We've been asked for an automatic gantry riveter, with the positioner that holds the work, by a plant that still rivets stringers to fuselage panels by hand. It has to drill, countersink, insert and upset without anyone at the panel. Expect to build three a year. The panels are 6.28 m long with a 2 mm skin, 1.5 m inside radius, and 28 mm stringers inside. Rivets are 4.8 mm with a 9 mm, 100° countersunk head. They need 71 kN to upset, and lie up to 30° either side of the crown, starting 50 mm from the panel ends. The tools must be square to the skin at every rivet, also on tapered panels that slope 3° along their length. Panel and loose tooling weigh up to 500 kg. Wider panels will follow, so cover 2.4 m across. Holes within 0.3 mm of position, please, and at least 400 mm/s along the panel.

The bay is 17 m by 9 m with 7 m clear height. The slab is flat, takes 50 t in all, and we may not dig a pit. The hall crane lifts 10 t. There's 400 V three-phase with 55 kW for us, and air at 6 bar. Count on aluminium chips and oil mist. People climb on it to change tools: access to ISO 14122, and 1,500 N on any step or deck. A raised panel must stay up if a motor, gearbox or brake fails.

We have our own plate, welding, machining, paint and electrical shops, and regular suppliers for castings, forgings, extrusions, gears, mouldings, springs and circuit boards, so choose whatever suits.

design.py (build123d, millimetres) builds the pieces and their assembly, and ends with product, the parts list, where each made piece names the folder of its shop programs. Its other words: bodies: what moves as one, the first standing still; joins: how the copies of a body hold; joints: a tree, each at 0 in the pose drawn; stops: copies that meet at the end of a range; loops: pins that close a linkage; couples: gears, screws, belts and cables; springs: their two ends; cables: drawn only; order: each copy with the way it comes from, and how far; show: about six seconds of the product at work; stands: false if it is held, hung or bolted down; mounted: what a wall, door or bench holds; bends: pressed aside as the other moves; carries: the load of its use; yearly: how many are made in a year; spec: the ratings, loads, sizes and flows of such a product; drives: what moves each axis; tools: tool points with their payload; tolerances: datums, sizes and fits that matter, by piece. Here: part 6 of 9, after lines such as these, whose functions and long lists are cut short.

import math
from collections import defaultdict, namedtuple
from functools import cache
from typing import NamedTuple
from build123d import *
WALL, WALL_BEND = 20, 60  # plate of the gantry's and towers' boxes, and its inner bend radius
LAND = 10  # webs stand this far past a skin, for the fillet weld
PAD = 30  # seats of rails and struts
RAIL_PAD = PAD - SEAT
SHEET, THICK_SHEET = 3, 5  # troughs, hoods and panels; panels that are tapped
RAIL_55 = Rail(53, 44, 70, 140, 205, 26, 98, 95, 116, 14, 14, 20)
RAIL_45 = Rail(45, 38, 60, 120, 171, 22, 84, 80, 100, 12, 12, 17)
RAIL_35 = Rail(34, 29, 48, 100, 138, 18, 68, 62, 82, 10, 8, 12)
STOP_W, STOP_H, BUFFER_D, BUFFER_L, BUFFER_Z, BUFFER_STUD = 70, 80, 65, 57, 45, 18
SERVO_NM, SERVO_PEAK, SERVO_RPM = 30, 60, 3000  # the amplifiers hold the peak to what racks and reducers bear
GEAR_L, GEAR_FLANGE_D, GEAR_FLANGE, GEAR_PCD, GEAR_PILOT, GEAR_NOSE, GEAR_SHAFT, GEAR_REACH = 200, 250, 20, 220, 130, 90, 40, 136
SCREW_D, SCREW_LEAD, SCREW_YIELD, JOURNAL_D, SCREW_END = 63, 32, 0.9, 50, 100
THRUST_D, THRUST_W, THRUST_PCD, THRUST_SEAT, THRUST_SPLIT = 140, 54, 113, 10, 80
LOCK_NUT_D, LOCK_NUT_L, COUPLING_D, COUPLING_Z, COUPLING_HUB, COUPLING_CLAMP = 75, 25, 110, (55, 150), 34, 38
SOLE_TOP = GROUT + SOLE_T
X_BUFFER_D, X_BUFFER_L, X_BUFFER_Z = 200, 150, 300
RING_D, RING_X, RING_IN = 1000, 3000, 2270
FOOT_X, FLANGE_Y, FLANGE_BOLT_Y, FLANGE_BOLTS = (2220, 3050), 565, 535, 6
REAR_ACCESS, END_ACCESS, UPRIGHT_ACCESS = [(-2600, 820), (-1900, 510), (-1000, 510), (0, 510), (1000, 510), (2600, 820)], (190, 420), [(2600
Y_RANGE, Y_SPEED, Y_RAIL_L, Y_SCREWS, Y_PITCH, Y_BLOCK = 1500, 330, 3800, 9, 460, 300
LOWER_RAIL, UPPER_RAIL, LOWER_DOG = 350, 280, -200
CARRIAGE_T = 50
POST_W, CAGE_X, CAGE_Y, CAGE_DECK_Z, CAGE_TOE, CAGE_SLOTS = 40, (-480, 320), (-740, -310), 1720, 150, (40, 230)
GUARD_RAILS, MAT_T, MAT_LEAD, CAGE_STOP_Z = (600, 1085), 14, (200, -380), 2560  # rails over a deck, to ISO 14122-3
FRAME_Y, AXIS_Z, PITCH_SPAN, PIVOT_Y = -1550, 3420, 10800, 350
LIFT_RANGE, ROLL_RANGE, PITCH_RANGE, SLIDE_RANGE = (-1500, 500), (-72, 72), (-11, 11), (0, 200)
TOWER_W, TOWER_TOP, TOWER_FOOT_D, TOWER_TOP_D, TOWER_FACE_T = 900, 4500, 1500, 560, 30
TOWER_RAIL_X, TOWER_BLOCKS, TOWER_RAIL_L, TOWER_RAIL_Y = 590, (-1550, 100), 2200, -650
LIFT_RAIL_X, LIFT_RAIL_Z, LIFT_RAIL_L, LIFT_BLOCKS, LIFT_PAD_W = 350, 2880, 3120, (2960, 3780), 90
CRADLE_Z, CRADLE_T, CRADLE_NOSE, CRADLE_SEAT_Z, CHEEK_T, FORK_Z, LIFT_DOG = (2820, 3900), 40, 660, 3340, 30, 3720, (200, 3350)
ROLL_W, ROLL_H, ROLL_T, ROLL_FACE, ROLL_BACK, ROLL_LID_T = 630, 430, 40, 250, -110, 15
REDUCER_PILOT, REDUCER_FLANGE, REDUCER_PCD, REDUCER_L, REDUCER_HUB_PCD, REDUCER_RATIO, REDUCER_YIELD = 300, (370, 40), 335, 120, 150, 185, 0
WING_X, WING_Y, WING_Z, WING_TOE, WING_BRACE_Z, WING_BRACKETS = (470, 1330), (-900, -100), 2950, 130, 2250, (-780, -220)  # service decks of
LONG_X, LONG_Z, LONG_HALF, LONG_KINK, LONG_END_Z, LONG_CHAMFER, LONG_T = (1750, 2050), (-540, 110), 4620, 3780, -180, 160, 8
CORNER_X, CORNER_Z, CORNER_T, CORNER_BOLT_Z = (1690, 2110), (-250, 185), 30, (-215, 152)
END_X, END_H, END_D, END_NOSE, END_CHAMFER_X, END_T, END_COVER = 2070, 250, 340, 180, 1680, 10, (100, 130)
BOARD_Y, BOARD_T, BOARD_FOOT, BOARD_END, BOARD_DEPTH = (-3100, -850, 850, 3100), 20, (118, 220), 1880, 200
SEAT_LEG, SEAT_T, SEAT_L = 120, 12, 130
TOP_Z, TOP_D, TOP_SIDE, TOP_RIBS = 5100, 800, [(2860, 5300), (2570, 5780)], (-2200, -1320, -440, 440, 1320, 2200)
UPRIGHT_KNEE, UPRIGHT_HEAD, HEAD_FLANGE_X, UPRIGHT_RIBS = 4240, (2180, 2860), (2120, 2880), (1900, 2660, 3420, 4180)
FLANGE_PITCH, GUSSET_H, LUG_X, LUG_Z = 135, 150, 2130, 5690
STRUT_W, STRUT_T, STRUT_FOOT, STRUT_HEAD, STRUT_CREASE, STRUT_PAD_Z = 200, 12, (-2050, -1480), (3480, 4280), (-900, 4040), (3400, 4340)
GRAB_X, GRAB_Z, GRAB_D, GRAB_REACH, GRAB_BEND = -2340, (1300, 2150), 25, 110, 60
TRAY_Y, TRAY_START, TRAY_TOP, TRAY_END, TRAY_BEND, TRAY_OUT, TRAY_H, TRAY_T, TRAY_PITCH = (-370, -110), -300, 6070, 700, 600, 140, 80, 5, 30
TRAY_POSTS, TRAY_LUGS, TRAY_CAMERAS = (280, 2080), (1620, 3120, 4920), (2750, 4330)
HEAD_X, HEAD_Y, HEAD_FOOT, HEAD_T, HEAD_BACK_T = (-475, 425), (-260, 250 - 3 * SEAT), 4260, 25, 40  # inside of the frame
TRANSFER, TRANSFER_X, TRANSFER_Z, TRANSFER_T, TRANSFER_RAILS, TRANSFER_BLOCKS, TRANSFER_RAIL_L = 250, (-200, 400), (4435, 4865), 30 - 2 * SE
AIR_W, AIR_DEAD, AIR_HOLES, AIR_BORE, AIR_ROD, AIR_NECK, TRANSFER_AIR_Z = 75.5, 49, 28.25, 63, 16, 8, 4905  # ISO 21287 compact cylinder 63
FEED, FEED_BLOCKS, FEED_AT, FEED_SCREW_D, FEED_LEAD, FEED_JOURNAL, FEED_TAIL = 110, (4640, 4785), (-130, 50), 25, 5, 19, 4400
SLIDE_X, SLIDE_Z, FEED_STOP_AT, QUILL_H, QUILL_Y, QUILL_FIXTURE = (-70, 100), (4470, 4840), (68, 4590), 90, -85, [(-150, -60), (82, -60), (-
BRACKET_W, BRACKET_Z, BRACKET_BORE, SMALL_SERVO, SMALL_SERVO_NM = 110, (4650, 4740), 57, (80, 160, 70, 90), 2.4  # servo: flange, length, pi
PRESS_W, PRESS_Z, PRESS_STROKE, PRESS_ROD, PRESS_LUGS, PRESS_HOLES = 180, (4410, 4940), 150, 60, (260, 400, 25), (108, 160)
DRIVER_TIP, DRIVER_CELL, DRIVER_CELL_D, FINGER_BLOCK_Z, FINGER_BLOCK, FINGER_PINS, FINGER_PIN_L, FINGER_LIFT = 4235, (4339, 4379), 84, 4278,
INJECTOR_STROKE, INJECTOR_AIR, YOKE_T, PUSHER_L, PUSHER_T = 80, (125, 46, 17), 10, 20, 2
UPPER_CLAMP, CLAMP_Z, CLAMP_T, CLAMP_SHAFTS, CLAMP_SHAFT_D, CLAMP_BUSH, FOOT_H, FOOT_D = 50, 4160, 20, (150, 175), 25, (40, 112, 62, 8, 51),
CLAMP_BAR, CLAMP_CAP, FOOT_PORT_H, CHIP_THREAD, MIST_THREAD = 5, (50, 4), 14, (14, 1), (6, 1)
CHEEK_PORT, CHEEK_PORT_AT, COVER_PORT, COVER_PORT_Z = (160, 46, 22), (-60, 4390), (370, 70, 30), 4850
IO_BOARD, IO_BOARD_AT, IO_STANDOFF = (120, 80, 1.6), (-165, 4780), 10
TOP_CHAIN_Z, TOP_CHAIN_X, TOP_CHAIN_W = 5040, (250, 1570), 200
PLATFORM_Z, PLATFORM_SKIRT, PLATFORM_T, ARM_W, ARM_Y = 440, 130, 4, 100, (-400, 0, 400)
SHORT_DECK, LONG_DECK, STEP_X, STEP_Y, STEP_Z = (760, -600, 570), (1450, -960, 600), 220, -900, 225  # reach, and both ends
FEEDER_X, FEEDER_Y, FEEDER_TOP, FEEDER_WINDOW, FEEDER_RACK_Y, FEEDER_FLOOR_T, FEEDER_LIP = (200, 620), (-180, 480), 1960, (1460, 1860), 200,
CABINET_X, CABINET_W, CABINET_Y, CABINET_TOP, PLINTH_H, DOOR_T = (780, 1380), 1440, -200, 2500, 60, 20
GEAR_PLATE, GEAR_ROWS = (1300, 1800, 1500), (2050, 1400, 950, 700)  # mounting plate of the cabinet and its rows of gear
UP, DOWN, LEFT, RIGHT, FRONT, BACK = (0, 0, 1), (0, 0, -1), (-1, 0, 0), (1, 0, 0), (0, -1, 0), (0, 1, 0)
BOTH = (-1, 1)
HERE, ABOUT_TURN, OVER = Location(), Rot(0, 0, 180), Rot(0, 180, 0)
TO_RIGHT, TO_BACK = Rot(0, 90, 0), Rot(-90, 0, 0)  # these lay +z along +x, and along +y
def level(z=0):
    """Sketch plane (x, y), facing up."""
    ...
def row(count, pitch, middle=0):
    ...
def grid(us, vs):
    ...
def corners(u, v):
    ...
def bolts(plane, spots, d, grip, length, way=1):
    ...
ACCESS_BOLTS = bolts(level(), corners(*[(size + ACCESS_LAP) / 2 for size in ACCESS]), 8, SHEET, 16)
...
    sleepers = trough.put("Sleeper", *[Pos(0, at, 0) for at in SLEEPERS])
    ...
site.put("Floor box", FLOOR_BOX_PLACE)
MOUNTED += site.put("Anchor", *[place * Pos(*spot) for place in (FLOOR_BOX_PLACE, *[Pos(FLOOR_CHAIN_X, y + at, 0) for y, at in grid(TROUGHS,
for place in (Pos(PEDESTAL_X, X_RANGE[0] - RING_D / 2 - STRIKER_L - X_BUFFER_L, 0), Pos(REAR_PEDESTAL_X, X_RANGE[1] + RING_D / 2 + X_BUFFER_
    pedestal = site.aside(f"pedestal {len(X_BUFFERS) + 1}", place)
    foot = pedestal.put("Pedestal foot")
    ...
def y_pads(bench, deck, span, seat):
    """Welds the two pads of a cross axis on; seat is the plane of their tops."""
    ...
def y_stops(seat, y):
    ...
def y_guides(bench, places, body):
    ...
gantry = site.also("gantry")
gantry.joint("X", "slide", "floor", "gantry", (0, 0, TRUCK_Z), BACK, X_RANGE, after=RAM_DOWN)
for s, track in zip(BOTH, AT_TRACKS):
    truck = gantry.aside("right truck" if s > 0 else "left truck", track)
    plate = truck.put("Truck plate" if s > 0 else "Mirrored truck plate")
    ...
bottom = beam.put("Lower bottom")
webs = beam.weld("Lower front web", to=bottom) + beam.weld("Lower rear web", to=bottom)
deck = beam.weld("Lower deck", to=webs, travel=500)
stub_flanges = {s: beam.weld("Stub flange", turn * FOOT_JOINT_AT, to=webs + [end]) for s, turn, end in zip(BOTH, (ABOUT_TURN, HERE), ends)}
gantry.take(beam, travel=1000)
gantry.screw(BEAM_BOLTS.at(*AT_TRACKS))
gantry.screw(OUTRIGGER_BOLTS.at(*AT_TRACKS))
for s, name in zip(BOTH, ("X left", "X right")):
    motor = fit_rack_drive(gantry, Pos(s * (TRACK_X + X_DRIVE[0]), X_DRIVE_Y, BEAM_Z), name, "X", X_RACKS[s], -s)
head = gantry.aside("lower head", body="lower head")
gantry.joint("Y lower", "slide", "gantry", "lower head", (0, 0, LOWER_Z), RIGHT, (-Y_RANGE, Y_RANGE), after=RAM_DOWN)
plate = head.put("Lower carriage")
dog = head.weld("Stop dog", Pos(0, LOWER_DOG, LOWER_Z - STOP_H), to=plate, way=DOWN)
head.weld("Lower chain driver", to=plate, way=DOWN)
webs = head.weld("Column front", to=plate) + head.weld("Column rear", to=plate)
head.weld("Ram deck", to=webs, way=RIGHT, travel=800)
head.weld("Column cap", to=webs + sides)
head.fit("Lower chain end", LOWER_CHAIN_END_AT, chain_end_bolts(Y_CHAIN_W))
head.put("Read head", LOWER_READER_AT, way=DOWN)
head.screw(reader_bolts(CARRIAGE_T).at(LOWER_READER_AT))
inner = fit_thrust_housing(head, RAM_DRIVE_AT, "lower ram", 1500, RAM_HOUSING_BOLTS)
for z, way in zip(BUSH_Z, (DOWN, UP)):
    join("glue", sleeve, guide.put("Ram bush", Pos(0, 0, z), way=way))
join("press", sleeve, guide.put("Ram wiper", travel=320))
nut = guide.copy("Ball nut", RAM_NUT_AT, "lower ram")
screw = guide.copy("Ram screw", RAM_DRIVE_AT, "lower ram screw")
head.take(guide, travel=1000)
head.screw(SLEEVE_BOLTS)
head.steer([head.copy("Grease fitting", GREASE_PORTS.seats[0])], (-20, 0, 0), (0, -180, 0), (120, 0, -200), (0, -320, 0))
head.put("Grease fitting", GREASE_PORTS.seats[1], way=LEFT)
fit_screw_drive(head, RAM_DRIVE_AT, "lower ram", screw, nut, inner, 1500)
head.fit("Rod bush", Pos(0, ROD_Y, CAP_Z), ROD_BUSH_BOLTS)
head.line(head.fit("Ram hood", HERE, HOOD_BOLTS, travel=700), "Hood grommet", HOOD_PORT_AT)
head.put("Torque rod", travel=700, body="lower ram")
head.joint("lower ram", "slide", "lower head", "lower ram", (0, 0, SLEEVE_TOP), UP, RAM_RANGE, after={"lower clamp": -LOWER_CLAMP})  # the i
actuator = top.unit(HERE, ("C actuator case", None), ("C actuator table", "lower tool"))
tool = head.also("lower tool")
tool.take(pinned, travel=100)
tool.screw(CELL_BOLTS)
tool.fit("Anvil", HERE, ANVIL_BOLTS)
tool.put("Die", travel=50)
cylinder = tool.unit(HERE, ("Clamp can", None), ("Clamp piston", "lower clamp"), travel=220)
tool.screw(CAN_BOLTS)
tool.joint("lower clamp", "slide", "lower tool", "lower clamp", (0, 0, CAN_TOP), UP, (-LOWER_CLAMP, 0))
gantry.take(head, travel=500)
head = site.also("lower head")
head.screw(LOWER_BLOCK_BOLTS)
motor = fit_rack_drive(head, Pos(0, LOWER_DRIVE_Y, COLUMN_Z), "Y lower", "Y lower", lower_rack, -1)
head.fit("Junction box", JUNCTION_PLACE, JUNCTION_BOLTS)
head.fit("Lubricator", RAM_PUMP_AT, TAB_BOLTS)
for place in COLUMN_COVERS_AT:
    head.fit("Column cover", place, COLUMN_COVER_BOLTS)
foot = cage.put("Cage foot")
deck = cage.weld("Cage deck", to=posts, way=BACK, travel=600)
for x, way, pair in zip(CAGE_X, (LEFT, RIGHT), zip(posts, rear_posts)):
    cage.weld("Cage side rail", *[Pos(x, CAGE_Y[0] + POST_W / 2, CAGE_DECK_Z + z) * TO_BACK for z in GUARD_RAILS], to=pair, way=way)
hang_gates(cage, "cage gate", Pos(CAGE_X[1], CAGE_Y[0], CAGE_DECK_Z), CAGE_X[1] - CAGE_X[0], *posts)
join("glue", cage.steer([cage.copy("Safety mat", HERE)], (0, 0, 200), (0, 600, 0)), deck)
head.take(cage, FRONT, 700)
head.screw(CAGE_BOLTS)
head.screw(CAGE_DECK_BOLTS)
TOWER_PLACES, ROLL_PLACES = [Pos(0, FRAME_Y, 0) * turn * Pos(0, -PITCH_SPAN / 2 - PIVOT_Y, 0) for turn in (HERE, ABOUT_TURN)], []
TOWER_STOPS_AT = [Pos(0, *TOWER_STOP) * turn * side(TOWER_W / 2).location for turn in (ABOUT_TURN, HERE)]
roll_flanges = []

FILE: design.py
for k, place in enumerate(TOWER_PLACES, 1):
    sliding, lift, cradle_body, roll_body = k == 2, f"lift {k}", f"cradle {k}", f"roll unit {k}"
    tower_body = "sliding tower" if sliding else "floor"
    floor = site.also("floor", place)
    bed = floor.aside(f"tower bed {k}")
    sole = bed.put("Tower bed")
    if sliding:
        seats = [Pos(x, TOWER_RAIL_Y, SOLE_TOP + RAIL_PAD) * ALONG_Y for x in (-TOWER_RAIL_X, TOWER_RAIL_X)]
        bed.weld("Slide pad", *seats, to=sole)
        ends = [Pos(0, SLIDE_RANGE[0] - STOP_W / 2, SOLE_TOP) * ALONG_Y, Pos(0, SLIDE_RANGE[1] + STOP_W / 2, SOLE_TOP) * ALONG_Y * ABOUT_TURN]
        bed.weld("Stop block", *ends, to=sole)
        buffers = fit_buffers(bed, ends)
        for seat in seats:
            lay_rail(bed, "Slide rail", seat, TOWER_RAIL_BOLTS, "Block 45", [y - TOWER_RAIL_Y for y in TOWER_BLOCKS], tower_body)
    else:
        bed.weld("Plinth block", *[Pos(*spot) for spot in grid((-TOWER_RAIL_X, TOWER_RAIL_X), TOWER_BLOCKS)], to=sole)
    set_bed(bed, sole, TOWER_ANCHORS, "Tower grout")

    tower = floor.aside(f"tower {k}", body=tower_body)
    base = tower.put("Tower base")
    face = tower.weld("Tower face", to=base)
    sides = tower.weld("Tower side", *[Pos(x, 0, 0) for x in row(2, TOWER_W - WALL)], to=base + face, way=FRONT)
    for rib_piece in ("Tower rib", "Tail deck"):
        tower.weld(rib_piece, to=face + sides, way=FRONT, travel=1500)
    tower.weld("Tower back", to=sides, way=(0, -1, 0.2))
    tower.weld("Tower top", to=face + sides)
    seats = [Pos(x, RAIL_PAD, LIFT_RAIL_Z) * ON_FACE for x in (-LIFT_RAIL_X, LIFT_RAIL_X)]
    tower.weld("Lift pad", *seats, to=face, way=BACK)
    lift_ends = [Pos(LIFT_DOG[0], 0, LIFT_DOG[1] + LIFT_RANGE[0] - STOP_W / 2) * ON_FACE, Pos(LIFT_DOG[0], 0, LIFT_DOG[1] + LIFT_RANGE[1] + STOP_W / 2) * ON_FACE * ABOUT_TURN]
    tower.weld("Stop block", *lift_ends, to=face, way=BACK)
    if sliding:
        dog = tower.weld("Stop dog", Pos(0, 0, TOWER_Z - STOP_H), to=base, way=DOWN)
        floor.joint("tower slide", "slide", "floor", tower_body, (0, 0, TOWER_Z), BACK, SLIDE_RANGE)
        for end, buffer in zip(SLIDE_RANGE, buffers):
            stop("tower slide", end, dog[0], buffer)
        for s, wall in zip(BOTH, sides):
            tower.weld("Wing bracket", *[Pos(0, y, 0) * (HERE if s > 0 else ABOUT_TURN) for y in WING_BRACKETS], to=[wall], way=(s, 0, 0))
    buffers = fit_buffers(tower, lift_ends)
    for seat in seats:
        lay_rail(tower, "Lift rail", seat, LIFT_RAIL_BOLTS, "Block 45", [z - LIFT_RAIL_Z for z in LIFT_BLOCKS], cradle_body)
    tail = [tower.copy("Tail housing", TAIL_AT), tower.copy("Tail inner ring", TAIL_AT, f"{lift} screw")]
    tower.steer(tail, (0, 0, 260), (0, 300, 260))
    tower.screw(TAIL_BOLTS.at(TAIL_AT))
    screw, nut = tower.step([tower.copy("Lift screw", LIFT_DRIVE_AT, f"{lift} screw"), tower.copy("Ball nut", LIFT_NUT_AT, cradle_body)], UP, 2900)
    inner = fit_thrust_housing(tower, LIFT_DRIVE_AT, lift)
    fit_screw_drive(tower, LIFT_DRIVE_AT, lift, screw, nut, inner)
    brake = [tower.copy("Lift brake case", BRAKE_AT), tower.copy("Lift brake rotor", BRAKE_AT, f"{lift} screw")]
    tower.steer(brake, (0, 0, -430), (0, -500, 0), (800, 0, 0))
    tower.screw(BRAKE_BOLTS.at(BRAKE_AT))
    join("press", brake[1:], [screw])
    fit_stop_button(tower, TOWER_STOPS_AT[k - 1])
    floor.take(tower)
    tower = floor.also(tower_body)
    tower.screw(TOWER_BOLTS)
    tower.joint(lift, "slide", tower_body, cradle_body, (0, CRADLE_Y, AXIS_Z), UP, LIFT_RANGE, after=PARKED)

    cradle = floor.aside(cradle_body, body=cradle_body)
    back = cradle.put("Cradle back")
    cheeks = cradle.weld("Cradle cheek", *[Pos(x, 0, 0) for x in row(2, TOWER_W - CHEEK_T)], to=back, way=BACK)
    cradle.weld("Cradle floor", to=back + cheeks, way=DOWN)
    for turn, cheek in zip((ABOUT_TURN, HERE), cheeks):
        cradle.weld("Pillow seat", PIVOT_AT * turn, to=[cheek])
    fork = cradle.weld("Nut fork", to=back, way=FRONT)
    cradle.weld("Fork gusset", *[Pos(x, 0, 0) for x in row(2, FORK_W - WALL - 2 * 5)], to=back + fork)
    dog = cradle.weld("Stop dog", Pos(LIFT_DOG[0], CRADLE_Y - STOP_H, LIFT_DOG[1]) * ON_FACE, to=back, way=FRONT)
    for end, buffer in zip(LIFT_RANGE, buffers):
        stop(lift, end, dog[0], buffer)
    floor.take(cradle, BACK, 400)
    cradle = floor.also(cradle_body)
    cradle.screw(CRADLE_BOLTS)
    cradle.screw(NUT_BOLTS.at(LIFT_NUT_AT))

    roll = floor.aside(roll_body, PIVOT_AT, roll_body)
    plate = roll.put("Roll plate", TO_BACK)
    sides = roll.weld("Roll side", TRUNNION_AT, OVER * TRUNNION_AT, to=plate, way=FRONT)
    roll.weld("Roll lid", *[Pos(0, 0, z) for z in row(2, ROLL_H - ROLL_LID_T)], to=plate + sides, way=FRONT, travel=400)
    for turn, hand, way in ((HERE, HERE, RIGHT), (OVER, ABOUT_TURN, LEFT)):
        pin = roll.fit("Trunnion", turn * TRUNNION_AT, TRUNNION_BOLTS)
        join("press", pin, roll.unit(hand, ("Pillow housing", cradle_body), ("Pillow inner ring", None), way=way)[1:])
    axis = roll.also(roll_body, TO_BACK)
    geared = axis.aside(f"roll drive {k}")
    gears = geared.step([geared.copy("Reducer case", HERE), geared.copy("Reducer output", HERE, "frame"), geared.copy("Reducer input", ROLL_MOTOR_AT, f"roll {k} rotor")], UP, 300)
    motor = fit_servo(geared, ROLL_MOTOR_AT, f"roll {k} rotor", gears[2])
    axis.take(geared, DOWN, 400)
    axis.screw(REDUCER_BOLTS)
    flange = axis.also("frame")
    axis.unit(HERE, ("Roll outer ring", None), ("Roll inner ring", flange.body))
    axis.screw(OUTER_RING_BOLTS)
    flange.put("Roll shim")
    shaft = flange.fit("Roll shaft", HERE, HUB_BOLTS)
    flange.pin(HUB_DOWELS, gears[1:2])
    roll_flanges += flange.fit("Roll flange", HERE, INNER_RING_BOLTS)
    flange.pin(SHAFT_DOWELS, shaft)
    floor.take(roll, travel=900)
    cradle.screw(PILLOW_BOLTS.at(PIVOT_AT, PIVOT_AT * ABOUT_TURN))
    centre = (place * PIVOT_AT).position
    site.joint(f"pitch {k}", "hinge", cradle_body, roll_body, centre, RIGHT, PITCH_RANGE)
    site.joint(f"roll {k} rotor", "hinge", roll_body, f"roll {k} rotor", centre, BACK)
    couple(f"roll {k} rotor", "roll", -REDUCER_RATIO, gears[2], gears[1])
    ROLL_PLACES.append(axis.at)
    if k == 1:
        site.joint("roll", "hinge", roll_body, "frame", centre, BACK, ROLL_RANGE, after=PARKED)  # past 55 the lifts go down 400 and each head moves away from the beam that nears it; that is left to the CNC
        drive("roll", motor, 2 * SERVO_NM * REDUCER_RATIO * REDUCER_YIELD, 2 * SERVO_PEAK * REDUCER_RATIO * REDUCER_YIELD, 12)  # both ends, synchronised; one motor is named for the two
LOOPS += [{"between": ["frame", "roll unit 2"], "at": axis.point(0, 0, z), "axis": list(BACK)} for z in (RING_Z[1] - 10, ROLL_MOTOR_Z + 50)]  # crossed roller bearing, and the reducer's own

for s in BOTH:
    hand = Pos(0, WING_MID, 0) * (HERE if s > 0 else ABOUT_TURN)
    wing = tower.aside(f"service deck {'left' if s > 0 else 'right'}", hand)
    deck = wing.put("Wing deck")
    posts = wing.weld("Wing post", *[Pos(x, y - WING_MID, WING_Z) for x, y in WING_POSTS], to=deck)
    heights = [WING_Z + z for z in GUARD_RAILS]
    wing.weld("Wing rail", *[Pos(WING_POSTS[2][0], WING_POSTS[2][1] - WING_MID + POST_W / 2, z) * TO_BACK for z in heights], to=posts[2:], way=RIGHT)
    x, y = WING_POSTS[s > 0]
    wing.weld("Wing end rail", *[Pos(x + POST_W / 2, y - WING_MID, z) * TO_RIGHT for z in heights], to=posts[s > 0::2], way=(0, s, 0))
    rear = wing.also(wing.body, hand.inverse() * Pos(max(s * x for x, _ in WING_POSTS), WING_POSTS[0][1], WING_Z))
    hang_gates(rear, f"{wing.name} gate", HERE, WING_SPAN, *(posts[::2] if s > 0 else posts[::-2]))
    tower.take(wing)
    tower.screw(WING_BOLTS.at(*[Pos(0, y, 0) * (HERE if s > 0 else ABOUT_TURN) for y in WING_BRACKETS]))

# Workpiece frame
frame = site.aside("frame", Pos(0, FRAME_Y, AXIS_Z), "frame")
for turn, name in ((HERE, "right"), (ABOUT_TURN, "left")):
    beam = frame.aside(f"{name} long beam", turn)
    halves = []
    for s, hand, shell_piece in zip(BOTH, (ABOUT_TURN, HERE), ("Mirrored long shell", "Long shell")):
        web = beam.put("Long web", Pos(LONG_X[0] + LONG_T / 2, 0, 0) * hand)
        bottom = beam.weld("Long bottom", Pos(sum(LONG_X) / 2, 0, 0) * hand, to=web, way=RIGHT)
        beam.weld("Long rib", *[Pos(0, y, 0) for y in BOARD_Y if s * y > 0], to=web + bottom)
        shell = beam.weld(shell_piece, to=web + bottom, way=RIGHT, travel=400)
        beam.weld("Long flange", Pos(0, s * (LONG_HALF + CORNER_T / 2), 0), to=web + shell, way=(0, s, 0))
        beam.weld("Board seat", *[Pos(SEAT_X + SEAT_L / 2, y, LONG_Z[1]) * hand * Pos(0, BOARD_T / 2, 0) for y in BOARD_Y if s * y > 0], to=shell)
        halves.append(web + bottom + shell)
    JOINS += [[near, far, "weld"] for near, far in zip(*halves)]
    frame.take(beam)
    if turn is HERE:
        for end_turn, end_name, way in ((HERE, "far", BACK), (ABOUT_TURN, "near", FRONT)):
            end = frame.aside(f"{end_name} end beam", end_turn)
            lid = end.put("End lid", Pos(0, 0, (END_T - END_H) / 2))
            walls = end.weld("End web", to=lid) + end.weld("End shell", to=lid)
            lid += end.weld("End lid", Pos(0, 0, (END_H - END_T) / 2), to=walls)
            end.weld("End flange", *[Pos(0, END_Y - CORNER_T / 2, 0) * hand for hand in (HERE, ABOUT_TURN)], to=lid, way=FRONT)
            end.weld("End disc", Pos(0, PITCH_SPAN / 2, 0) * ABOUT_TURN * TO_BACK, to=lid, way=BACK)
            for place in END_COVERS_AT:
                end.fit("End cover", place, END_COVER_BOLTS)
            frame.take(end, way)
frame.screw(CORNER_BOLTS.at(*[turn * Pos(x, 0, 0) for turn in (HERE, ABOUT_TURN) for x in (0, -sum(CORNER_X))]))
for y in BOARD_Y:
    frame.put("Contour board" if y == BOARD_Y[0] else "Middle board", Pos(0, y, 0))
    frame.screw(BOARD_BOLTS.at(*[Pos(x, y, 0) * (HERE if y < 0 else ABOUT_TURN) * Pos(0, -BOARD_T / 2, 0) for x in (0, (2 * SEAT_X + SEAT_L) * (1 if y > 0 else -1))]))
site.take(frame, travel=2200)
frame = site.also("frame")
frame.screw(FRAME_BOLTS.at(*ROLL_PLACES))
for place, disc in zip(ROLL_PLACES, roll_flanges):
    frame.pin(FRAME_DOWELS.at(place), [disc])
frame.fit("Panel", Pos(0, FRAME_Y, AXIS_Z), SKIN_BOLTS.at(*[Pos(0, y, 0) for y in BOARD_Y]), way=UP)

# Uprights and struts
TRAY_LUG_Y = (TRAY_Y[0] + (TRAY_T + LUG_T) / 2, TRAY_Y[1] - (TRAY_T + LUG_T) / 2)
head_flanges = []
for s, turn, track, name in zip(BOTH, (ABOUT_TURN, HERE), AT_TRACKS, ("left", "right")):
    upright = gantry.aside(f"{name} upright")
    foot = upright.put("Foot flange", turn * FOOT_JOINT_AT)
    webs = [upright.weld(web, Pos(0, y, 0) * turn, to=foot)[0] for web, y in zip(("Upright web", "Upright rear web"), row(2, RING_D - WALL))]
    inner = upright.weld("Upright inner skin", turn, to=foot + webs, way=(-s, 0, 0))
    upright.weld("Upright rib", *[Pos(0, 0, z) * turn for z in UPRIGHT_RIBS], to=webs + inner, way=(s, 0, 0), travel=800)
    outer = upright.weld("Upright outer skin", turn, to=webs, way=(s, 0, 0))
    head_flanges += upright.weld("Head flange", turn * HEAD_JOINT_AT, to=webs)
    upright.weld("Strut pad", track, to=webs[:1], way=FRONT)
    if s > 0:
        upright.weld("Tray lug", *[TRAY_DOWN * Pos(TRAY_H / 2 - TRAY_OUT - LAND, y, z - TRAY_CENTRE[1]) * TO_RIGHT for y in TRAY_LUG_Y for z in TRAY_LUGS], to=outer, way=RIGHT)
    else:
        upright.weld("Grab handle", Pos(GRAB_X, -RING_D / 2, 0), to=webs[:1], way=FRONT)
    upright.fit("Work lamp", turn * LAMP_AT, LAMP_BOLTS)
    upright.fit("Warning lamp", turn * WARNING_PLACE, BEACON_BOLTS)
    for x, z in UPRIGHT_ACCESS:
        upright.fit("Access cover", Pos(s * x, RING_D / 2, z) * TO_BACK, ACCESS_BOLTS)
    gantry.take(upright)
    gantry.screw(FOOT_BOLTS.at(turn * FOOT_JOINT_AT))
    gantry.pin(FOOT_DOWELS.at(turn * FOOT_JOINT_AT), stub_flanges[s])

    strut = gantry.aside(f"{name} strut", track)
    ends = strut.put("Strut foot")
    sides = strut.weld("Strut side", *[Pos(x, 0, 0) for x in row(2, STRUT_W - STRUT_T)], to=ends)
    strut.weld("Strut rear", to=sides, way=(0, 1, 0.01))
    strut.weld("Strut front", to=sides, way=(0, -1, 0.3))
    strut.weld("Strut head", to=sides, way=BACK)
    fit_stop_button(strut, STOP_BUTTON_AT)
    gantry.take(strut, (0, -1, 1))
    for joint in (STRUT_FOOT_BOLTS.at(track), STRUT_HEAD_BOLTS.at(track)):
        gantry.put("Heavy washer", *[seat * Pos(0, 0, PAD) for seat in joint.seats], way=axis_of(joint.seats[0]), travel=20)
        gantry.screw(joint)

# Top beam
top_beam = gantry.aside("top beam")
bottom = top_beam.put("Top bottom")
webs = top_beam.weld("Top front web", to=bottom) + top_beam.weld("Top rear web", to=bottom)
top_beam.weld("Top rib", *[Pos(x, 0, 0) for x in TOP_RIBS], to=bottom + webs, travel=800)
lid = top_beam.weld("Top lid", to=webs, travel=800)
for s, turn in zip(BOTH, (ABOUT_TURN, HERE)):
    flange = top_beam.weld("Top flange", turn * HEAD_JOINT_AT, to=bottom, way=DOWN)
    for web, hand in zip(webs, (ABOUT_TURN, HERE)):
        top_beam.weld("Flange gusset", *[Pos(s * x, 0, 0) * hand for x in row(FLANGE_BOLTS - 1, FLANGE_PITCH, HEAD_MID)], to=flange + [web])
        top_beam.weld("Lifting lug", Pos(s * LUG_X, 0, 0) * hand, to=[web])
top_beam.weld("Tray post", *[Pos(x, y, TOP_TOP - LAND) for x in TRAY_POSTS for y in TRAY_LUG_Y], to=lid)
UPPER_SEAT = Pos(0, 0, TOP_Z - RAIL_PAD) * OVER
upper_pads = y_pads(top_beam, bottom, UPPER_RAIL, UPPER_SEAT)
top_beam.weld("Stop block", *y_stops(UPPER_SEAT, 0), to=bottom, way=DOWN)
upper_buffers = fit_buffers(top_beam, y_stops(UPPER_SEAT, 0))
upper_rack = y_guides(top_beam, upper_pads, "upper head")
top_beam.fit("Chain shelf", HERE, SHELF_BOLTS)
top_beam.fit("Top chain", HERE, TOP_CHAIN_BOLTS, travel=1400, way=RIGHT)


def cylinder_stops(joint, span, case, rod):
    for end in span:
        stop(joint, end, rod, case)


# Upper head
head = top_beam.aside("upper head", body="upper head")
gantry.joint("Y upper", "slide", "gantry", "upper head", (0, 0, UPPER_Z), RIGHT, (-Y_RANGE, Y_RANGE))
plate = head.put("Upper carriage")
dog = head.weld("Stop dog", Pos(0, 0, UPPER_Z), to=plate)
head.weld("Upper chain driver", to=plate, way=FRONT)
back = head.weld("Head back", to=plate, way=DOWN)
cheeks = [head.weld(cheek, to=plate + back, way=DOWN) for cheek in ("Head left cheek", "Head right cheek")]
for s, x, cheek in zip(BOTH, HEAD_OUT, cheeks):
    head.line(cheek, "Cheek grommet", Pos(x, *CHEEK_PORT_AT) * Rot(0, 0, s * 90) * FACING)
head.put("Thrust pad", way=DOWN)
head.screw(THRUST_PAD_BOLTS)
head.fit("Top chain end", TOP_CHAIN_END_AT, chain_end_bolts(TOP_CHAIN_W))
head.put("Read head", UPPER_READER_AT)
head.screw(reader_bolts(CARRIAGE_T).at(UPPER_READER_AT))
top_beam.take(head, DOWN)
for end, buffer in zip((Y_RANGE, -Y_RANGE), upper_buffers):
    stop("Y upper", end, dog[0], buffer)
head = top_beam.also("upper head")
head.screw(UPPER_BLOCK_BOLTS)
motor = fit_rack_drive(head, UPPER_DRIVE_AT, "Y upper", "Y upper", upper_rack, 1)
drive("Y upper", motor, rack_force(SERVO_NM), rack_force(SERVO_PEAK), Y_SPEED)

for place in TRANSFER_RAILS_AT:
    lay_rail(head, "Transfer rail", place, TRANSFER_RAIL_BOLTS, "Block 35", [x - HEAD_MIDDLE for x in TRANSFER_BLOCKS], "transfer plate")
head.put("Standoff", *[IO_AT * Pos(*spot) for spot in IO_HOLES], way=LEFT, travel=20)
head.fit("IO board", IO_AT * Pos(0, 0, IO_STANDOFF), bolts(level(), IO_HOLES, 3, IO_BOARD[2], 6))
head.fit("Valve terminal", VALVES_AT, TAB_BOLTS)
head.fit("Hopper", HOPPER_AT, TAB_BOLTS)
head.fit("Mist lubricator", MIST_AT, TAB_BOLTS)

shuttle = head.aside("transfer plate", body="transfer plate")
plate = shuttle.put("Transfer plate")
shuttle.fit("Transfer lug", HERE, LUG_BOLTS)
shuttle.fit("Feed rail", FEED_RAIL_AT, FEED_RAIL_BOLTS)
shuttle.put("Block 35", *[FEED_RAIL_AT * Pos(z - TRANSFER_MID[1], 0, 0) for z in FEED_BLOCKS], body="drill slide")
head.take(shuttle, FRONT, 500)
shuttle = top_beam.also("transfer plate")
shuttle.screw(TRANSFER_BOLTS)
head.fit("Fieldbus box", BUS_BOX_AT, TAB_BOLTS)
cylinder = head.step([head.copy("Transfer cylinder", TRANSFER_AIR_AT), shuttle.copy("Transfer piston", TRANSFER_AIR_AT * Pos(0, 0, TRANSFER_ROD_OUT))], FRONT, 500)
head.screw(AIR_REAR_BOLTS.at(TRANSFER_AIR_AT))
shuttle.screw(AIR_ROD_BOLT)
head.joint("transfer", "slide", "upper head", "transfer plate", (0, *TRANSFER_MID), RIGHT, (-TRANSFER, 0))
drive("transfer", cylinder, 1750, 1870, 300, False)
for s, end in zip(BOTH, (-TRANSFER, 0)):
    stop("transfer", end, plate[0], head.put("End stop", end_stop_at(s), way=(s, 0, 0), travel=60)[0])

slide = head.aside("drill slide", body="drill slide")
slide.put("Spindle housing")
plate = slide.fit("Drill slide", HERE, QUILL_BOLTS)
nut, screw = slide.unit(ON_FEED, ("Feed nut", None), ("Feed screw", "feed screw"))
slide.screw(FEED_NUT_BOLTS.at(ON_FEED))
feed = slide.aside("feed bracket", body="transfer plate")
feed.put("Feed bracket")
_, inner = feed.unit(ON_FEED, ("Feed bearing housing", None), ("Feed inner ring", "feed screw"), way=DOWN)
feed.screw(FEED_BEARING_BOLTS.at(ON_FEED))
slide.take(feed)
feed = slide.also("transfer plate")
coupling = feed.put("Feed coupling", ON_FEED, body="feed screw")
motor = feed.unit(ON_FEED, ("Feed servo case", None), ("Feed servo rotor", "feed screw"))
feed.screw(SMALL_SERVO_BOLTS.at(ON_FEED), travel=200)
feed.screw(FEED_CLAMP_BOLTS.at(ON_FEED), "feed screw", 100)
head.take(slide, FRONT, 500)
slide = top_beam.also("drill slide")
slide.screw(SLIDE_BOLTS)
shuttle.screw(BRACKET_BOLTS, travel=400)
pin = shuttle.put("Feed stop", FEED_STOP_PLACE, way=FRONT, travel=400)
join("press", [inner], [screw])
join("clamp", coupling, [screw, motor[1]])
head.joint("drill feed", "slide", "transfer plate", "drill slide", (0, SLIDE_BACK, FEED_BLOCKS[0]), UP, (-FEED, 0), after=PARKED)
head.joint("feed screw", "hinge", "transfer plate", "feed screw", (*FEED_AT, BRACKET_Z[0]), UP)
couple("feed screw", "drill feed", -360 / FEED_LEAD, screw, nut)
feed_force = SCREW_YIELD * 2 * math.pi / (FEED_LEAD / 1000)
drive("drill feed", motor, SMALL_SERVO_NM * feed_force, 3 * SMALL_SERVO_NM * feed_force, 93)
cylinder_stops("drill feed", (-FEED, 0), pin[0], plate[0])
motor = slide.unit(HERE, ("Spindle case", None), ("Spindle rotor", "spindle"), way=DOWN, travel=330)
slide.screw(SPINDLE_BOLTS)
join("press", motor[1:], slide.put("Drill tool", way=DOWN, travel=30, body="spindle"))  # the drawbar pulls its taper in
head.joint("spindle", "hinge", "drill slide", "spindle", (0, 0, SLIDE_Z[0]), UP)
drive("spindle", motor, 10, 13, 18000 * 6, False)

shuttle.put("Ram saddle", way=FRONT, travel=500)
press = shuttle.aside("upper ram", ON_RAM)
actuator = press.unit(HERE, ("Upper ram case", None), ("Upper ram rod", "upper ram"))
tool = press.also("upper ram")
tool.put("Driver load cell", way=DOWN, travel=40)
driver = tool.put("Driver", way=DOWN, travel=40)
tool.put("Set screw", DRIVER_SCREW_AT, way=BACK, travel=40)
springs = tool.put("Finger spring", *[Pos(x, 0, FINGER_TOP) for x in (-FINGER_PINS, FINGER_PINS)], way=DOWN, travel=100)
fingers = press.also("fingers")
holder = fingers.put("Finger block", way=DOWN, travel=100)
pins = tool.put("Finger pin", *FINGER_PINS_AT, way=DOWN, travel=70)
FINGERS = [fingers.fit("Finger", turn, FINGER_BOLTS)[0] for turn in (HERE, ABOUT_TURN)]
shuttle.take(press, FRONT, 500)
shuttle.screw(PRESS_BOLTS, travel=400)
press.joint("upper ram", "slide", "transfer plate", "upper ram", (0, 0, PRESS_Z[0]), UP, (-PRESS_STROKE, 0), after={**PARKED, "transfer": -TRANSFER, "upper clamp": -UPPER_CLAMP, "fingers": FINGER_LIFT})  # it strokes on the tool axis only
drive("upper ram", actuator, 71000, 71000, 150)
cylinder_stops("upper ram", (-PRESS_STROKE, 0), *actuator)
press.joint("fingers", "slide", "upper ram", "fingers", (FINGER_PINS, 0, FINGER_TOP), UP, (0, FINGER_LIFT))
stop("fingers", 0, holder[0], pins[0])
stop("fingers", FINGER_LIFT, holder[0], driver[0])
SPRINGS += [{"copy": name, "from": ["fingers", press.point(x, 0, FINGER_TOP)], "to": ["upper ram", press.point(x, 0, DRIVER_CELL[0])]} for name, x in zip(springs, (-FINGER_PINS, FINGER_PINS))]

clamp = head.aside("clamp")
clamp.put("Head floor")
for place in CLAMP_BUSHES_AT:
    clamp.fit("Clamp bush", place, CLAMP_BUSH_BOLTS)
for place in CLAMP_AIR_AT:
    cylinder = clamp.unit(place, ("Clamp cylinder", None), ("Clamp rod", "upper clamp"))
    clamp.screw(air_front_bolts(UPPER_CLAMP).at(place))
clamp.fit("Head camera", HEAD_CAMERA_PLACE, SENSOR_BOLTS)
clamp.put("Rivet inlet", *INLETS.seats, travel=40)
injector = clamp.also(clamp.body, INJECTOR_AT)
injector.put("Injector spacer", way=DOWN)
injector.fit("Injector track", HERE, TRACK_BOLTS)
twin = injector.aside("injector cylinder")
slider = twin.unit(HERE, ("Injector cylinder", None), ("Injector yoke", "injector"))
pusher = twin.also("injector").fit("Pusher", HERE, PUSHER_BOLTS)
injector.take(twin, DOWN)
injector.screw(INJECTOR_BOLTS)
injector.joint("injector", "slide", "upper head", "injector", (INJECTOR_NOSE, *INJECTOR_RODS[0]), LEFT, (0, INJECTOR_STROKE))
drive("injector", slider, 94, 94, 400, False)
cylinder_stops("injector", (0, INJECTOR_STROKE), *slider)
BENDS = [[finger, other] for finger in FINGERS for other in driver + pusher]
foot = clamp.aside("clamp plate", body="upper clamp")
foot.put("Clamp plate")
foot.fit("Pressure foot", HERE, FOOT_SCREWS)
foot.put("Chip nozzle", CHIP_NOZZLE_AT, way=RIGHT, travel=200)
foot.put("Mist nozzle", MIST_NOZZLE_AT, way=LEFT, travel=200)
for place in SENSOR_PLACES:
    foot.fit("Laser sensor", place, SENSOR_BOLTS)
clamp.put("Clamp shaft", *[Pos(*spot, CLAMP_TOP) for spot in corners(*CLAMP_SHAFTS)], way=DOWN, body="upper clamp")
clamp.take(foot, DOWN)
clamp.screw(CLAMP_BOLTS, "upper clamp")
springs = clamp.put("Clamp spring", *[Pos(*spot, CLAMP_SPRING_FOOT) for spot in corners(*CLAMP_SHAFTS)])
for name, spot in zip(springs, corners(*CLAMP_SHAFTS)):
    clamp.also("upper clamp").fit("Spring cap", Pos(*spot, CLAMP_SHAFT_TOP), CAP_BOLT)
    SPRINGS.append({"copy": name, "from": ["upper head", [*spot, CLAMP_SPRING_FOOT]], "to": ["upper clamp", [*spot, CLAMP_SHAFT_TOP]]})
head.take(clamp, DOWN, 220)
head.screw(FLOOR_BOLTS)
head.joint("upper clamp", "slide", "upper head", "upper clamp", (*CLAMP_SHAFTS, HEAD_FOOT), UP, (-UPPER_CLAMP, 0), after=PARKED)  # at work the panel ends its stroke
clamp_force = 2 * CLAMP_BAR / 10 * math.pi * AIR_BORE ** 2 / 4  # with weight and springs 3 kN on the skin, which leaves the lower clamp 1 kN for the drill's thrust
drive("upper clamp", cylinder, clamp_force, clamp_force, 200, False)  # both cylinders, on one valve; one is named for the two
cylinder_stops("upper clamp", (-UPPER_CLAMP, 0), *cylinder)
cover = head.aside("head cover")
sheet = cover.put("Head cover")
cover.clinch(sheet, WINDOW_BOLTS, SHEET)
cover.line(sheet, "Cover grommet", Pos(HEAD_MIDDLE, HEAD_Y[0] - SHEET, COVER_PORT_Z) * FACING)
cover.fit("Head window", HERE, WINDOW_BOLTS)
head.take(cover, FRONT, 100)
head.screw(COVER_BOLTS)

# The ring is closed and dressed
gantry.take(top_beam)
gantry.screw(HEAD_BOLTS.at(HEAD_JOINT_AT, ABOUT_TURN * HEAD_JOINT_AT))
for turn, flange in zip((ABOUT_TURN, HERE), head_flanges):
    gantry.pin(HEAD_DOWELS.at(turn * HEAD_JOINT_AT), [flange])

ladder = gantry.aside("cable tray")
BEND_AT = Pos(TRAY_CENTRE[0], 0, TRAY_CENTRE[1])
rails = []
for y, way in zip(TRAY_Y, (FRONT, BACK)):
    top = ladder.put("Tray top rail", Pos(0, y, 0), way=way)
    bend = ladder.weld("Tray bend rail", Pos(0, y, 0) * BEND_AT, to=top, way=way)
    rails.append((top, bend, ladder.weld("Tray down rail", Pos(0, y, 0) * TRAY_DOWN, to=bend, way=way)))
    if y == TRAY_Y[0]:
        first = Pos(0, sum(TRAY_Y) / 2, 0)
        inward = Pos(0, 0, TRAY_BEND - TRAY_H + 10)
        runs = [[first * BEND_AT * Pos(-x, 0, 0) * inward for x in range(TRAY_PITCH // 2, round(TRAY_CENTRE[0] - TRAY_START), TRAY_PITCH)],
                [first * BEND_AT * Rot(0, a, 0) * inward for a in (15, 45, 75)],
                [first * BEND_AT * Rot(0, 90 - LEAN, 0) * Pos(x, 0, 0) * inward for x in range(TRAY_PITCH // 3, TRAY_CENTRE[1] - TRAY_END, TRAY_PITCH)]]
        rungs = [ladder.weld("Tray rung", *run, to=bar, way=BACK) for run, bar in zip(runs, rails[0])]
for run, bar in zip(rungs, rails[1]):
    join("weld", run, bar)
for z in TRAY_CAMERAS:
    ladder.fit("Overview camera", TRAY_DOWN * Pos(0, TRAY_Y[1] + TRAY_T / 2, z - TRAY_CENTRE[1]), CAMERA_BOLTS)
gantry.take(ladder, (1, 0, 1), 150)
for joint, run in ((TRAY_TOP_BOLTS, HERE), (TRAY_DOWN_BOLTS, TRAY_DOWN)):
    gantry.screw(joint.at(Pos(0, TRAY_Y[0], 0) * run))
    gantry.screw(joint._replace(seats=[Pos(0, TRAY_Y[1] - TRAY_T, 0) * run * seat * OVER for seat in joint.seats]))

gantry.fit("Floor chain", HERE, FLOOR_CHAIN_BOLTS)
for piece, places in (("Area scanner", SCANNERS_AT), ("Lubricator", LUBRICATORS_AT)):
    for place in places:
        gantry.fit(piece, place, TAB_BOLTS)

# Platforms
for place, size in ((PLATFORM_AT, "Short"), (LEFT_PLATFORM_AT, "Long")):
    platform = gantry.aside(f"{size.lower()} platform", place)
    root = platform.put("Platform root")
    arms = platform.weld(f"{size} arm", *[Pos(WALL, y, PLATFORM_Z - PLATFORM_T - ARM_W / 2) * TO_RIGHT for y in ARM_Y], to=root)
    deck = platform.weld(f"{size} deck", to=root + arms, way=RIGHT, travel=1500)
    if size == "Short":
        platform.weld("Step", to=platform.weld("Step hanger", *[Pos(x, 0, 0) for x in (STEP_X + 40, SHORT_DECK[0] - 40)], to=deck, way=DOWN), way=FRONT, travel=400)
        platform.weld("Scanner hanger", UNDER_SCANNER_AT, to=deck, way=DOWN)
        platform.fit("Area scanner", UNDER_SCANNER_AT, TAB_BOLTS)
    else:
        for seat in DECK_SCANNERS_AT:
            platform.clinch(deck, TAB_BOLTS.at(seat), PLATFORM_T)
            platform.fit("Area scanner", seat, TAB_BOLTS)
    gantry.take(platform, axis_of(place, RIGHT))
    gantry.screw(PLATFORM_BOLTS.at(place))

platform = gantry.also("gantry", PLATFORM_AT)
platform.fit("Chip vacuum", HERE, VACUUM_BOLTS)
platform.nuts("Nut M8", VACUUM_BOLTS, PLATFORM_T)
feeder = platform.aside("feeder")
floor = feeder.put("Feeder floor")
case = feeder.weld("Feeder case", to=floor)
case += feeder.weld("Feeder side", to=floor + case)
for wall, seats in zip(case, (FEEDER_PANEL_BOLTS.seats[:2], FEEDER_PANEL_BOLTS.seats[2:])):
    feeder.clinch([wall], FEEDER_PANEL_BOLTS._replace(seats=seats), SHEET)
feeder.clinch(case[:1], HATCH_BOLTS.at(*HATCHES_AT), SHEET)
magazine = feeder.aside("cassette rack")
rack_plate = magazine.put("Feeder rack")
runners = magazine.weld("Runner", *[Pos(x, 0, z) for x, z in CASSETTES], to=rack_plate, way=FRONT)
join("weld", magazine.weld("Runner frame", to=runners, way=FRONT), case)
feeder.take(magazine, travel=1600)
join("weld", rack_plate, floor + case)
feeder.clinch(rack_plate, TAB_BOLTS.at(SELECTOR_AT), SHEET)
feeder.weld("Feeder roof", to=case)
feeder.line(rack_plate, "Feeder grommet", Pos(FEEDER_MID, FEEDER_RACK_Y, FEEDER_ENTRY_AT[1]) * FACING)
feeder.line(case[:1], "Feeder grommet", Pos(FEEDER_MID, FEEDER_Y[1], FEEDER_ENTRY_AT[1]) * TO_BACK)
feeder.fit("Rivet selector", SELECTOR_AT, TAB_BOLTS, travel=500)
join("snap", feeder.put("Dock", *[Pos(x, FEEDER_RACK_Y, z) * FACING for x, z in CASSETTES], way=FRONT, travel=450), rack_plate)
feeder.put("Feeder hatch", *HATCHES_AT, way=BACK)
feeder.screw(HATCH_BOLTS.at(*HATCHES_AT))
platform.take(feeder)
platform.screw(FEEDER_BOLTS)
platform.nuts("Nut M8", FEEDER_BOLTS, PLATFORM_T)
platform.fit("Feeder front", HERE, FEEDER_PANEL_BOLTS)
platform.fit("Feeder window", HERE, FEEDER_WINDOW_BOLTS)
slots = [Pos(x, FEEDER_Y[0], z) for x, z in CASSETTES]
platform.put("Cassette", *slots, way=FRONT, travel=500)
platform.screw(CASSETTE_BOLT.at(*slots))

platform = gantry.also("gantry", LEFT_PLATFORM_AT)
platform.fit("Cabinet", HERE, CABINET_BOLTS)
platform.nuts("Nut M8", CABINET_BOLTS, PLATFORM_T)
platform.line(deck, "Cabinet grommet", Pos(*CABINET_PORT, PLATFORM_Z + SHEET))
panel = platform.aside("switchgear", GEAR_PLATE_AT)
panel.put("Gear plate")
for name, (_, line, places) in SWITCHGEAR.items():
    spots = [Pos(x, 0, GEAR_ROWS[line]) for x in places]
    panel.put(name, *spots, way=FRONT)
    panel.screw(gear_bolts(name).at(*spots))
platform.take(panel, RIGHT, 700)
platform.put("Washer M8", *[seat * Pos(0, 0, THICK_SHEET) for seat in GEAR_PLATE_BOLTS.at(GEAR_PLATE_AT).seats], way=RIGHT, travel=20)
platform.screw(GEAR_PLATE_BOLTS.at(GEAR_PLATE_AT))
for piece, place in zip(("Chiller", "Cooler"), COOLERS_AT):
    platform.fit(piece, place, COOLER_BOLTS)
platform.fit("Switch handle", HANDLE_AT, BEACON_BOLTS, travel=250)
platform.fit("Air unit", AIR_UNIT_AT, TAB_BOLTS)
platform.fit("Beacon", BEACON_PLACE, BEACON_BOLTS)
platform.put("Cabinet door", *[Pos(CABINET_X[1], CABINET_Y, (CABINET_TOP + PLATFORM_Z + PLINTH_H) / 2) * turn * Pos(0, -CABINET_W / 4, 0) for turn in (HERE, Rot(180, 0, 0))], way=RIGHT)

# Console
desk = site.also("floor", CONSOLE_PLACE)
desk.unit(HERE, ("Console", None), ("Console screen", None))
MOUNTED += desk.put("Anchor", *[Pos(*spot) for spot in CONSOLE_ANCHORS], travel=60)
fit_stop_button(desk, CONSOLE_STOP_AT)

# ---- Materials, finishes and bought units

STEEL, MILD, C45, ALLOY, TOOL = "structural steel S355", "mild steel S235", "steel C45", "alloy steel 42CrMo4", "tool steel O1"
SHEET_STEEL, ZINCED, SHAFTING, SPRING, ALUMINIUM, BRONZE = "steel DC01", "galvanised steel DX51D", "hardened shaft steel", "spring steel", "aluminium 6061-T6", "phosphor bronze"
ACRYLIC, FR4 = "acrylic", "FR4"
WHITE, NAVY, YELLOW, GREY, LIGHT, BLACK_PAINT = "#f2f2f0 paint", "#1b2030 paint", "#e8c414 paint", "#8c8c8c paint", "#c2c4c4 paint", "black paint"
SILVER, DARK, BLACK, BRIGHT, ANODISED = "#d5d7da paint", "zinc steel", "blackened steel", "ground steel", "aluminium"
GUIDE_55 = "profile rail and carriage 55, long flanged, preloaded, cut to length, 140 kN"
GUIDE_45 = "profile rail and carriage 45, long flanged, preloaded, cut to length, 95 kN"
GUIDE_35 = "profile rail and carriage 35, long flanged, cut to length, 60.2 kN"
SERVO = "AC servo motor 400 V, 30 N m, 90 N m peak, 3000 rpm, 24 V spring brake, absolute encoder, shaft seal"
GEARBOX = "planetary gearbox 16:1, 1500 N m peak, sealed, 3 arcmin"
RACK_SET = "rack and pinion set, module 4, hardened and ground, 25 teeth"
BALL_SCREW = "ball screw 63 x 32 with flanged nut and safety nut, ends machined, 130 kN"
THRUST_BEARING = "flanged double angular contact bearing 50 x 140 x 54, sealed, 113 kN"
JOURNAL_THREAD = [thread(True, JOURNAL_D, 1.5, (0, 0, THRUST_SEAT), (0, 0, THRUST_SEAT + LOCK_NUT_L))]
C_ACTUATOR = "servo actuator, strain wave 121:1, 400 N m, 1900 N m peak, crossed roller output 130 kN static, brake, absolute encoder"
ANNULAR_CYLINDER = "hollow-rod tandem air cylinder 72 x 10, spring return, 4000 N at 6 bar"
TAIL_BEARING = "flange bearing unit 50, square, sealed"
LIFT_BRAKE = "spring-applied safety brake 250 N m, released by 24 V 80 W, keyed hub 40, with release switch"
PILLOW_BLOCK = "pillow block 70 with sealed spherical roller bearing, 200 kN"
RING_BEARING_NAME = "bolted crossed roller bearing 210 x 380 x 40, sealed, static 281 kN"
REDUCER = "cycloidal reducer 185:1, 4900 N m, sealed, 1 arcmin"
GATE_HINGE = "weld-on spring hinge 100, self-closing, with a stop at 90 degrees"
STOP_STATION = "emergency stop station, mushroom head 60, two NC contacts 24 V 3 A"
TRANSFER_AIR = "compact air cylinder 63 x 260, 1870 N at 6 bar, with two reed switches"
CLAMP_AIR = "compact air cylinder 63 x 50 with long rod, 1870 N at 6 bar, with position transmitter"
INJECTOR_CYLINDER = "twin-rod air cylinder 10 x 80, 94 N at 6 bar, with flow controls and reed switch"
SPINDLE = "motor spindle 120, 400 V 8 kW, 10 N m, 18000 rpm, HSK 40, liquid cooled, pneumatic drawbar, encoder"
FEED_SCREW = "ball screw 25 x 5 with flanged nut, ends machined, 17 kN"
FEED_BEARING = "flanged fixed bearing unit 19 with lock nut, paired angular contact, sealed"
FEED_SERVO = "AC servo motor 400 V, 2.4 N m, 7.2 N m peak, 3000 rpm, 24 V spring brake, absolute encoder"
PRESS = "roller screw servo actuator 400 V, 71 kN, stroke 150, guided rod, rear thrust face, 24 V brake, absolute encoder"


def rod_thread(stroke, neck):
    tip = AIR_DEAD + stroke + neck
    return [thread(False, 10, 1.5, (0, 0, tip), (0, 0, tip - 18))]


def stem_thread(d, pitch, length):
    return [thread(True, d, pitch, (0, 0, 0), (0, 0, -length))]


ENCLOSURE = "two-door control enclosure 1440 x 2000 x 620 on plinth, IP54"
CONSOLE_UNIT = "CNC operator console 24 V 60 W, with screen, cycle start, feed hold, reset, keyed mode switch and jog keys"


def made(folder, material, finish, **more):
    return {"folder": folder, "material": material, "finish": finish, **more}


def bought(name, material, finish, grams, threads=(), **more):
    return {"bought": name, "material": material, "finish": finish, "grams": grams, **({"threads": threads} if threads else {}), **more}


PIECES = {
    "Set screw": {"bought": "ISO4026 M6x12", "finish": BLACK},
    "Levelling screw": {"bought": "ISO4026 M20x40", "finish": BLACK},
    "Dowel 16x60": {"bought": "ISO2338 16x60", "finish": BRIGHT},
    "Diamond pin": bought("diamond locating pin 8 x 24, shank p6, head 7.92, hardened and ground", "steel", BRIGHT, 8),
    "Washer M8": {"bought": "ISO7089 M8", "finish": DARK},
    "Heavy washer": bought("heavy washer DIN 7349, 17 x 40 x 6", "steel", "zinc steel", 48),
    "Access cover": made("access_cover", SHEET_STEEL, WHITE),

    "Nut M8": {"bought": "ISO7040 M8", "finish": DARK},
    "Clinch nut M4": {"bought": "CLINCH M4", "finish": DARK},
    "Clinch nut M5": {"bought": "CLINCH M5", "finish": DARK},
    "Clinch nut M6": {"bought": "CLINCH M6", "finish": DARK},
    "Block 55": bought(GUIDE_55, "bearing steel", "ground steel", 5400, tapped(block_bolts(RAIL_55, 0, 0), RAIL_55.flange)),
    "Block 45": bought(GUIDE_45, "bearing steel", "ground steel", 3400, tapped(block_bolts(RAIL_45, 0, 0), RAIL_45.flange)),
    "Block 35": bought(GUIDE_35, "bearing steel", "ground steel", 2060, tapped(block_bolts(RAIL_35, 0, 0), RAIL_35.flange)),
    "Read head": bought("read head of a magnetic linear scale, absolute, 5 V", "aluminium", "black plastic", 200, tapped(reader_bolts(0), 15)),
    "Stop block": made("stop_block", STEEL, WHITE),
    "Stop dog": made("stop_dog", STEEL, WHITE),
    "Buffer": bought("elastomer bumper 65 x 57, 240 J, stud M12", "rubber", "black rubber", 190, [thread(True, 12, 1.75, (-BUFFER_L, 0, BUFFER_Z), (-BUFFER_L - BUFFER_STUD, 0, BUFFER_Z))]),
    "Servo case": bought(SERVO, "steel", "black paint", 24000),
    "Servo rotor": bought(SERVO, "steel", "bright steel", 11000),
    "Gearbox case": bought(GEARBOX, "steel", "#5a7896 paint", 24000, tapped(SERVO_BOLTS.at(Pos(0, 0, GEAR_L)), 30)),
    "Gearbox carrier": bought(GEARBOX, "steel", "bright steel", 8000),
    "Gearbox sun": bought(GEARBOX, "steel", "bright steel", 1900, tapped(INPUT_BOLT, 17)),
    "Pinion": bought(RACK_SET, "hardened steel", "blackened steel", 2000),
    "Gearbox mount": made("gearbox_mount", STEEL, BLACK),
    "Ball nut": bought(BALL_SCREW, "bearing steel", "grey steel", 7000),
    "Thrust outer ring": bought(THRUST_BEARING, "bearing steel", "ground steel", 3500),
    "Thrust inner ring": bought(THRUST_BEARING, "bearing steel", "ground steel", 1200),
    "Lock nut": bought("precision lock nut M50 x 1.5", "steel", "blackened steel", 450, [thread(False, JOURNAL_D, 1.5, (0, 0, THRUST_SEAT), (0, 0, THRUST_SEAT + LOCK_NUT_L))]),
    "Coupling": bought("bellows coupling 800 N m, keyed clamp hubs 40 / 40", "steel", "stainless steel", 3800, tapped(COUPLING_BOLTS, 22)),
    "Thrust housing": made("thrust_housing", C45, BLACK),
    "Bed sole": made("bed_sole", STEEL, GREY),
    "Bed bar": made("bed_bar", STEEL, SILVER),
    "Rack guard": made("rack_guard", MILD, BLACK_PAINT),
    "Anchor": bought("bonded floor anchor M20 with washer and nut", "steel", "zinc steel", 230),
    "Bed anchor": bought("bonded floor anchor M20, long, with washer and nut", "steel", "zinc steel", 260),
    "Bed grout": bought("epoxy machine grout under a track bed", "epoxy", "#8a8a86 plastic", 80000),
    "X rail": bought(GUIDE_55, "bearing steel", "ground steel", 163000),
    "X rack": bought(RACK_SET, "hardened steel", "grey steel", 114000),
    "X scale": bought("magnetic linear scale in aluminium carrier, 10800 long", "aluminium", "aluminium", 25000),
    "Pedestal foot": made("pedestal_foot", STEEL, WHITE),
    "Pedestal face": made("pedestal_face", STEEL, WHITE),
    "Pedestal cheek": made("pedestal_cheek", STEEL, WHITE),
    "Pedestal back": made("pedestal_back", STEEL, WHITE),
    "X buffer": bought("cellular polyurethane crane buffer 200 x 150, stud M16", "polyurethane", "black rubber", 2600, [thread(True, 16, 2, (0, 0, X_BUFFER_Z), (0, -WALL, X_BUFFER_Z))]),
    "Floor trough": made("floor_trough", MILD, YELLOW),
    "Middle trough": made("middle_trough", MILD, YELLOW),
    "Trough grommet": bought("rubber edge guard, ring 280 x 60 for a 3 wall", "rubber", "black rubber", 30),
    "Floor chain end": bought("side-mounted end bracket for a cable chain 80 high", "steel", "zinc steel", 330, tapped(FLOOR_END_BOLTS, 6)),
    "Sleeper": made("sleeper", STEEL, GREY),
    "Floor box": bought("floor connection box 400 V 125 A with air coupling, IP65", "aluminium", "grey paint", 9000),
    "Truck plate": made("truck_plate", STEEL, WHITE),
    "Mirrored truck plate": made("mirrored_truck_plate", STEEL, WHITE),
    "Outrigger": made("outrigger", STEEL, WHITE),
    "Outrigger cap": made("outrigger_cap", STEEL, WHITE),
    "Outrigger plate": made("outrigger_plate", STEEL, WHITE),
    "Outrigger pad": made("outrigger_pad", STEEL, WHITE),
    "Platform pad": made("platform_pad", STEEL, WHITE),
    "Lower front web": made("lower_front_web", STEEL, WHITE),
    "Lower rear web": made("lower_rear_web", STEEL, WHITE),
    "Lower bottom": made("lower_bottom", STEEL, WHITE),
    "Lower deck": made("lower_deck", STEEL, WHITE),
    "Lower rib": made("lower_rib", STEEL, WHITE),
    "Lower end": made("lower_end", STEEL, WHITE),
    "Stub flange": made("stub_flange", STEEL, WHITE),
    "Striker": made("striker", STEEL, WHITE),
    "Striker plate": made("striker_plate", STEEL, WHITE),
    "Y pad": made("y_pad", STEEL, SILVER),
    "Y rail": bought(GUIDE_45, "bearing steel", "grey steel", 39500),
    "Y rack": bought(RACK_SET, "hardened steel", "blackened steel", 40000),
    "Y scale": bought("magnetic linear scale in aluminium carrier, 3800 long", "aluminium", "black anodised aluminium", 7000),
    "Lower carriage": made("lower_carriage", STEEL, WHITE),
    "Column front": made("column_front", STEEL, WHITE),
    "Column rear": made("column_rear", STEEL, WHITE),
    "Column side": made("column_side", STEEL, WHITE),
    "Ram deck": made("ram_deck", STEEL, WHITE),
    "Column cap": made("column_cap", STEEL, WHITE),
    "Column cover": made("column_cover", SHEET_STEEL, "#3a3a38 paint"),
    "Lower chain driver": made("lower_chain_driver", STEEL, WHITE),
    "Ram screw": bought(BALL_SCREW, "bearing steel", "bright steel", 18000, JOURNAL_THREAD),
    "Ram sleeve": made("ram_sleeve", STEEL, SILVER),
    "Ram bush": made("ram_bush", BRONZE, "bronze"),
    "Grease fitting": bought("metering grease fitting M8 for a 6 line", "brass", "brass", 16, stem_thread(8, 1.25, 8)),
    "Ram wiper": bought("rod wiper 180 x 200 x 10, NBR in a steel case", "rubber", "black rubber", 120),
    "Ram tube": made("ram_tube", C45, "chrome"),
    "Ram head": made("ram_head", STEEL, BLACK),
    "Torque rod": made("torque_rod", SHAFTING, BRIGHT),
    "Rod bush": bought("linear ball bush 50 x 80 x 192, tandem, flanged, 6 kN", "bearing steel", "ground steel", 3700),
    "Ram hood": made("ram_hood", SHEET_STEEL, LIGHT),
    "Hood grommet": bought("rubber grommet for a 15 hole, 3 panel", "rubber", "black rubber", 2),
    "C actuator case": bought(C_ACTUATOR, "aluminium", "black paint", 24000),
    "C actuator table": bought(C_ACTUATOR, "steel", "blackened steel", 10000, tapped(CELL_BOLTS, 20)),
    "Anvil load cell": bought("load cell 100 kN with breakaway magnet base, 24 V", "stainless steel", "blackened steel", 6200, tapped(ANVIL_BOLTS, 26)),
    "Anvil": made("anvil", ALLOY, BLACK),
    "Die": made("die", TOOL, BRIGHT),
    "Clamp can": bought(ANNULAR_CYLINDER, "aluminium", "black anodised aluminium", 480),
    "Clamp piston": bought(ANNULAR_CYLINDER, "stainless steel", "stainless steel", 420),
    "Cage foot": made("cage_foot", MILD, YELLOW),
    "Cage deck": made("cage_deck", MILD, YELLOW),
    "Cage post": made("cage_post", MILD, YELLOW),
    "Cage rear post": made("cage_rear_post", MILD, YELLOW),
    "Safety mat": bought("pressure-sensitive safety mat 736 x 466, four wires, 24 V", "PVC", "black plastic", 6000),
    "Button pad": made("button_pad", MILD, YELLOW),
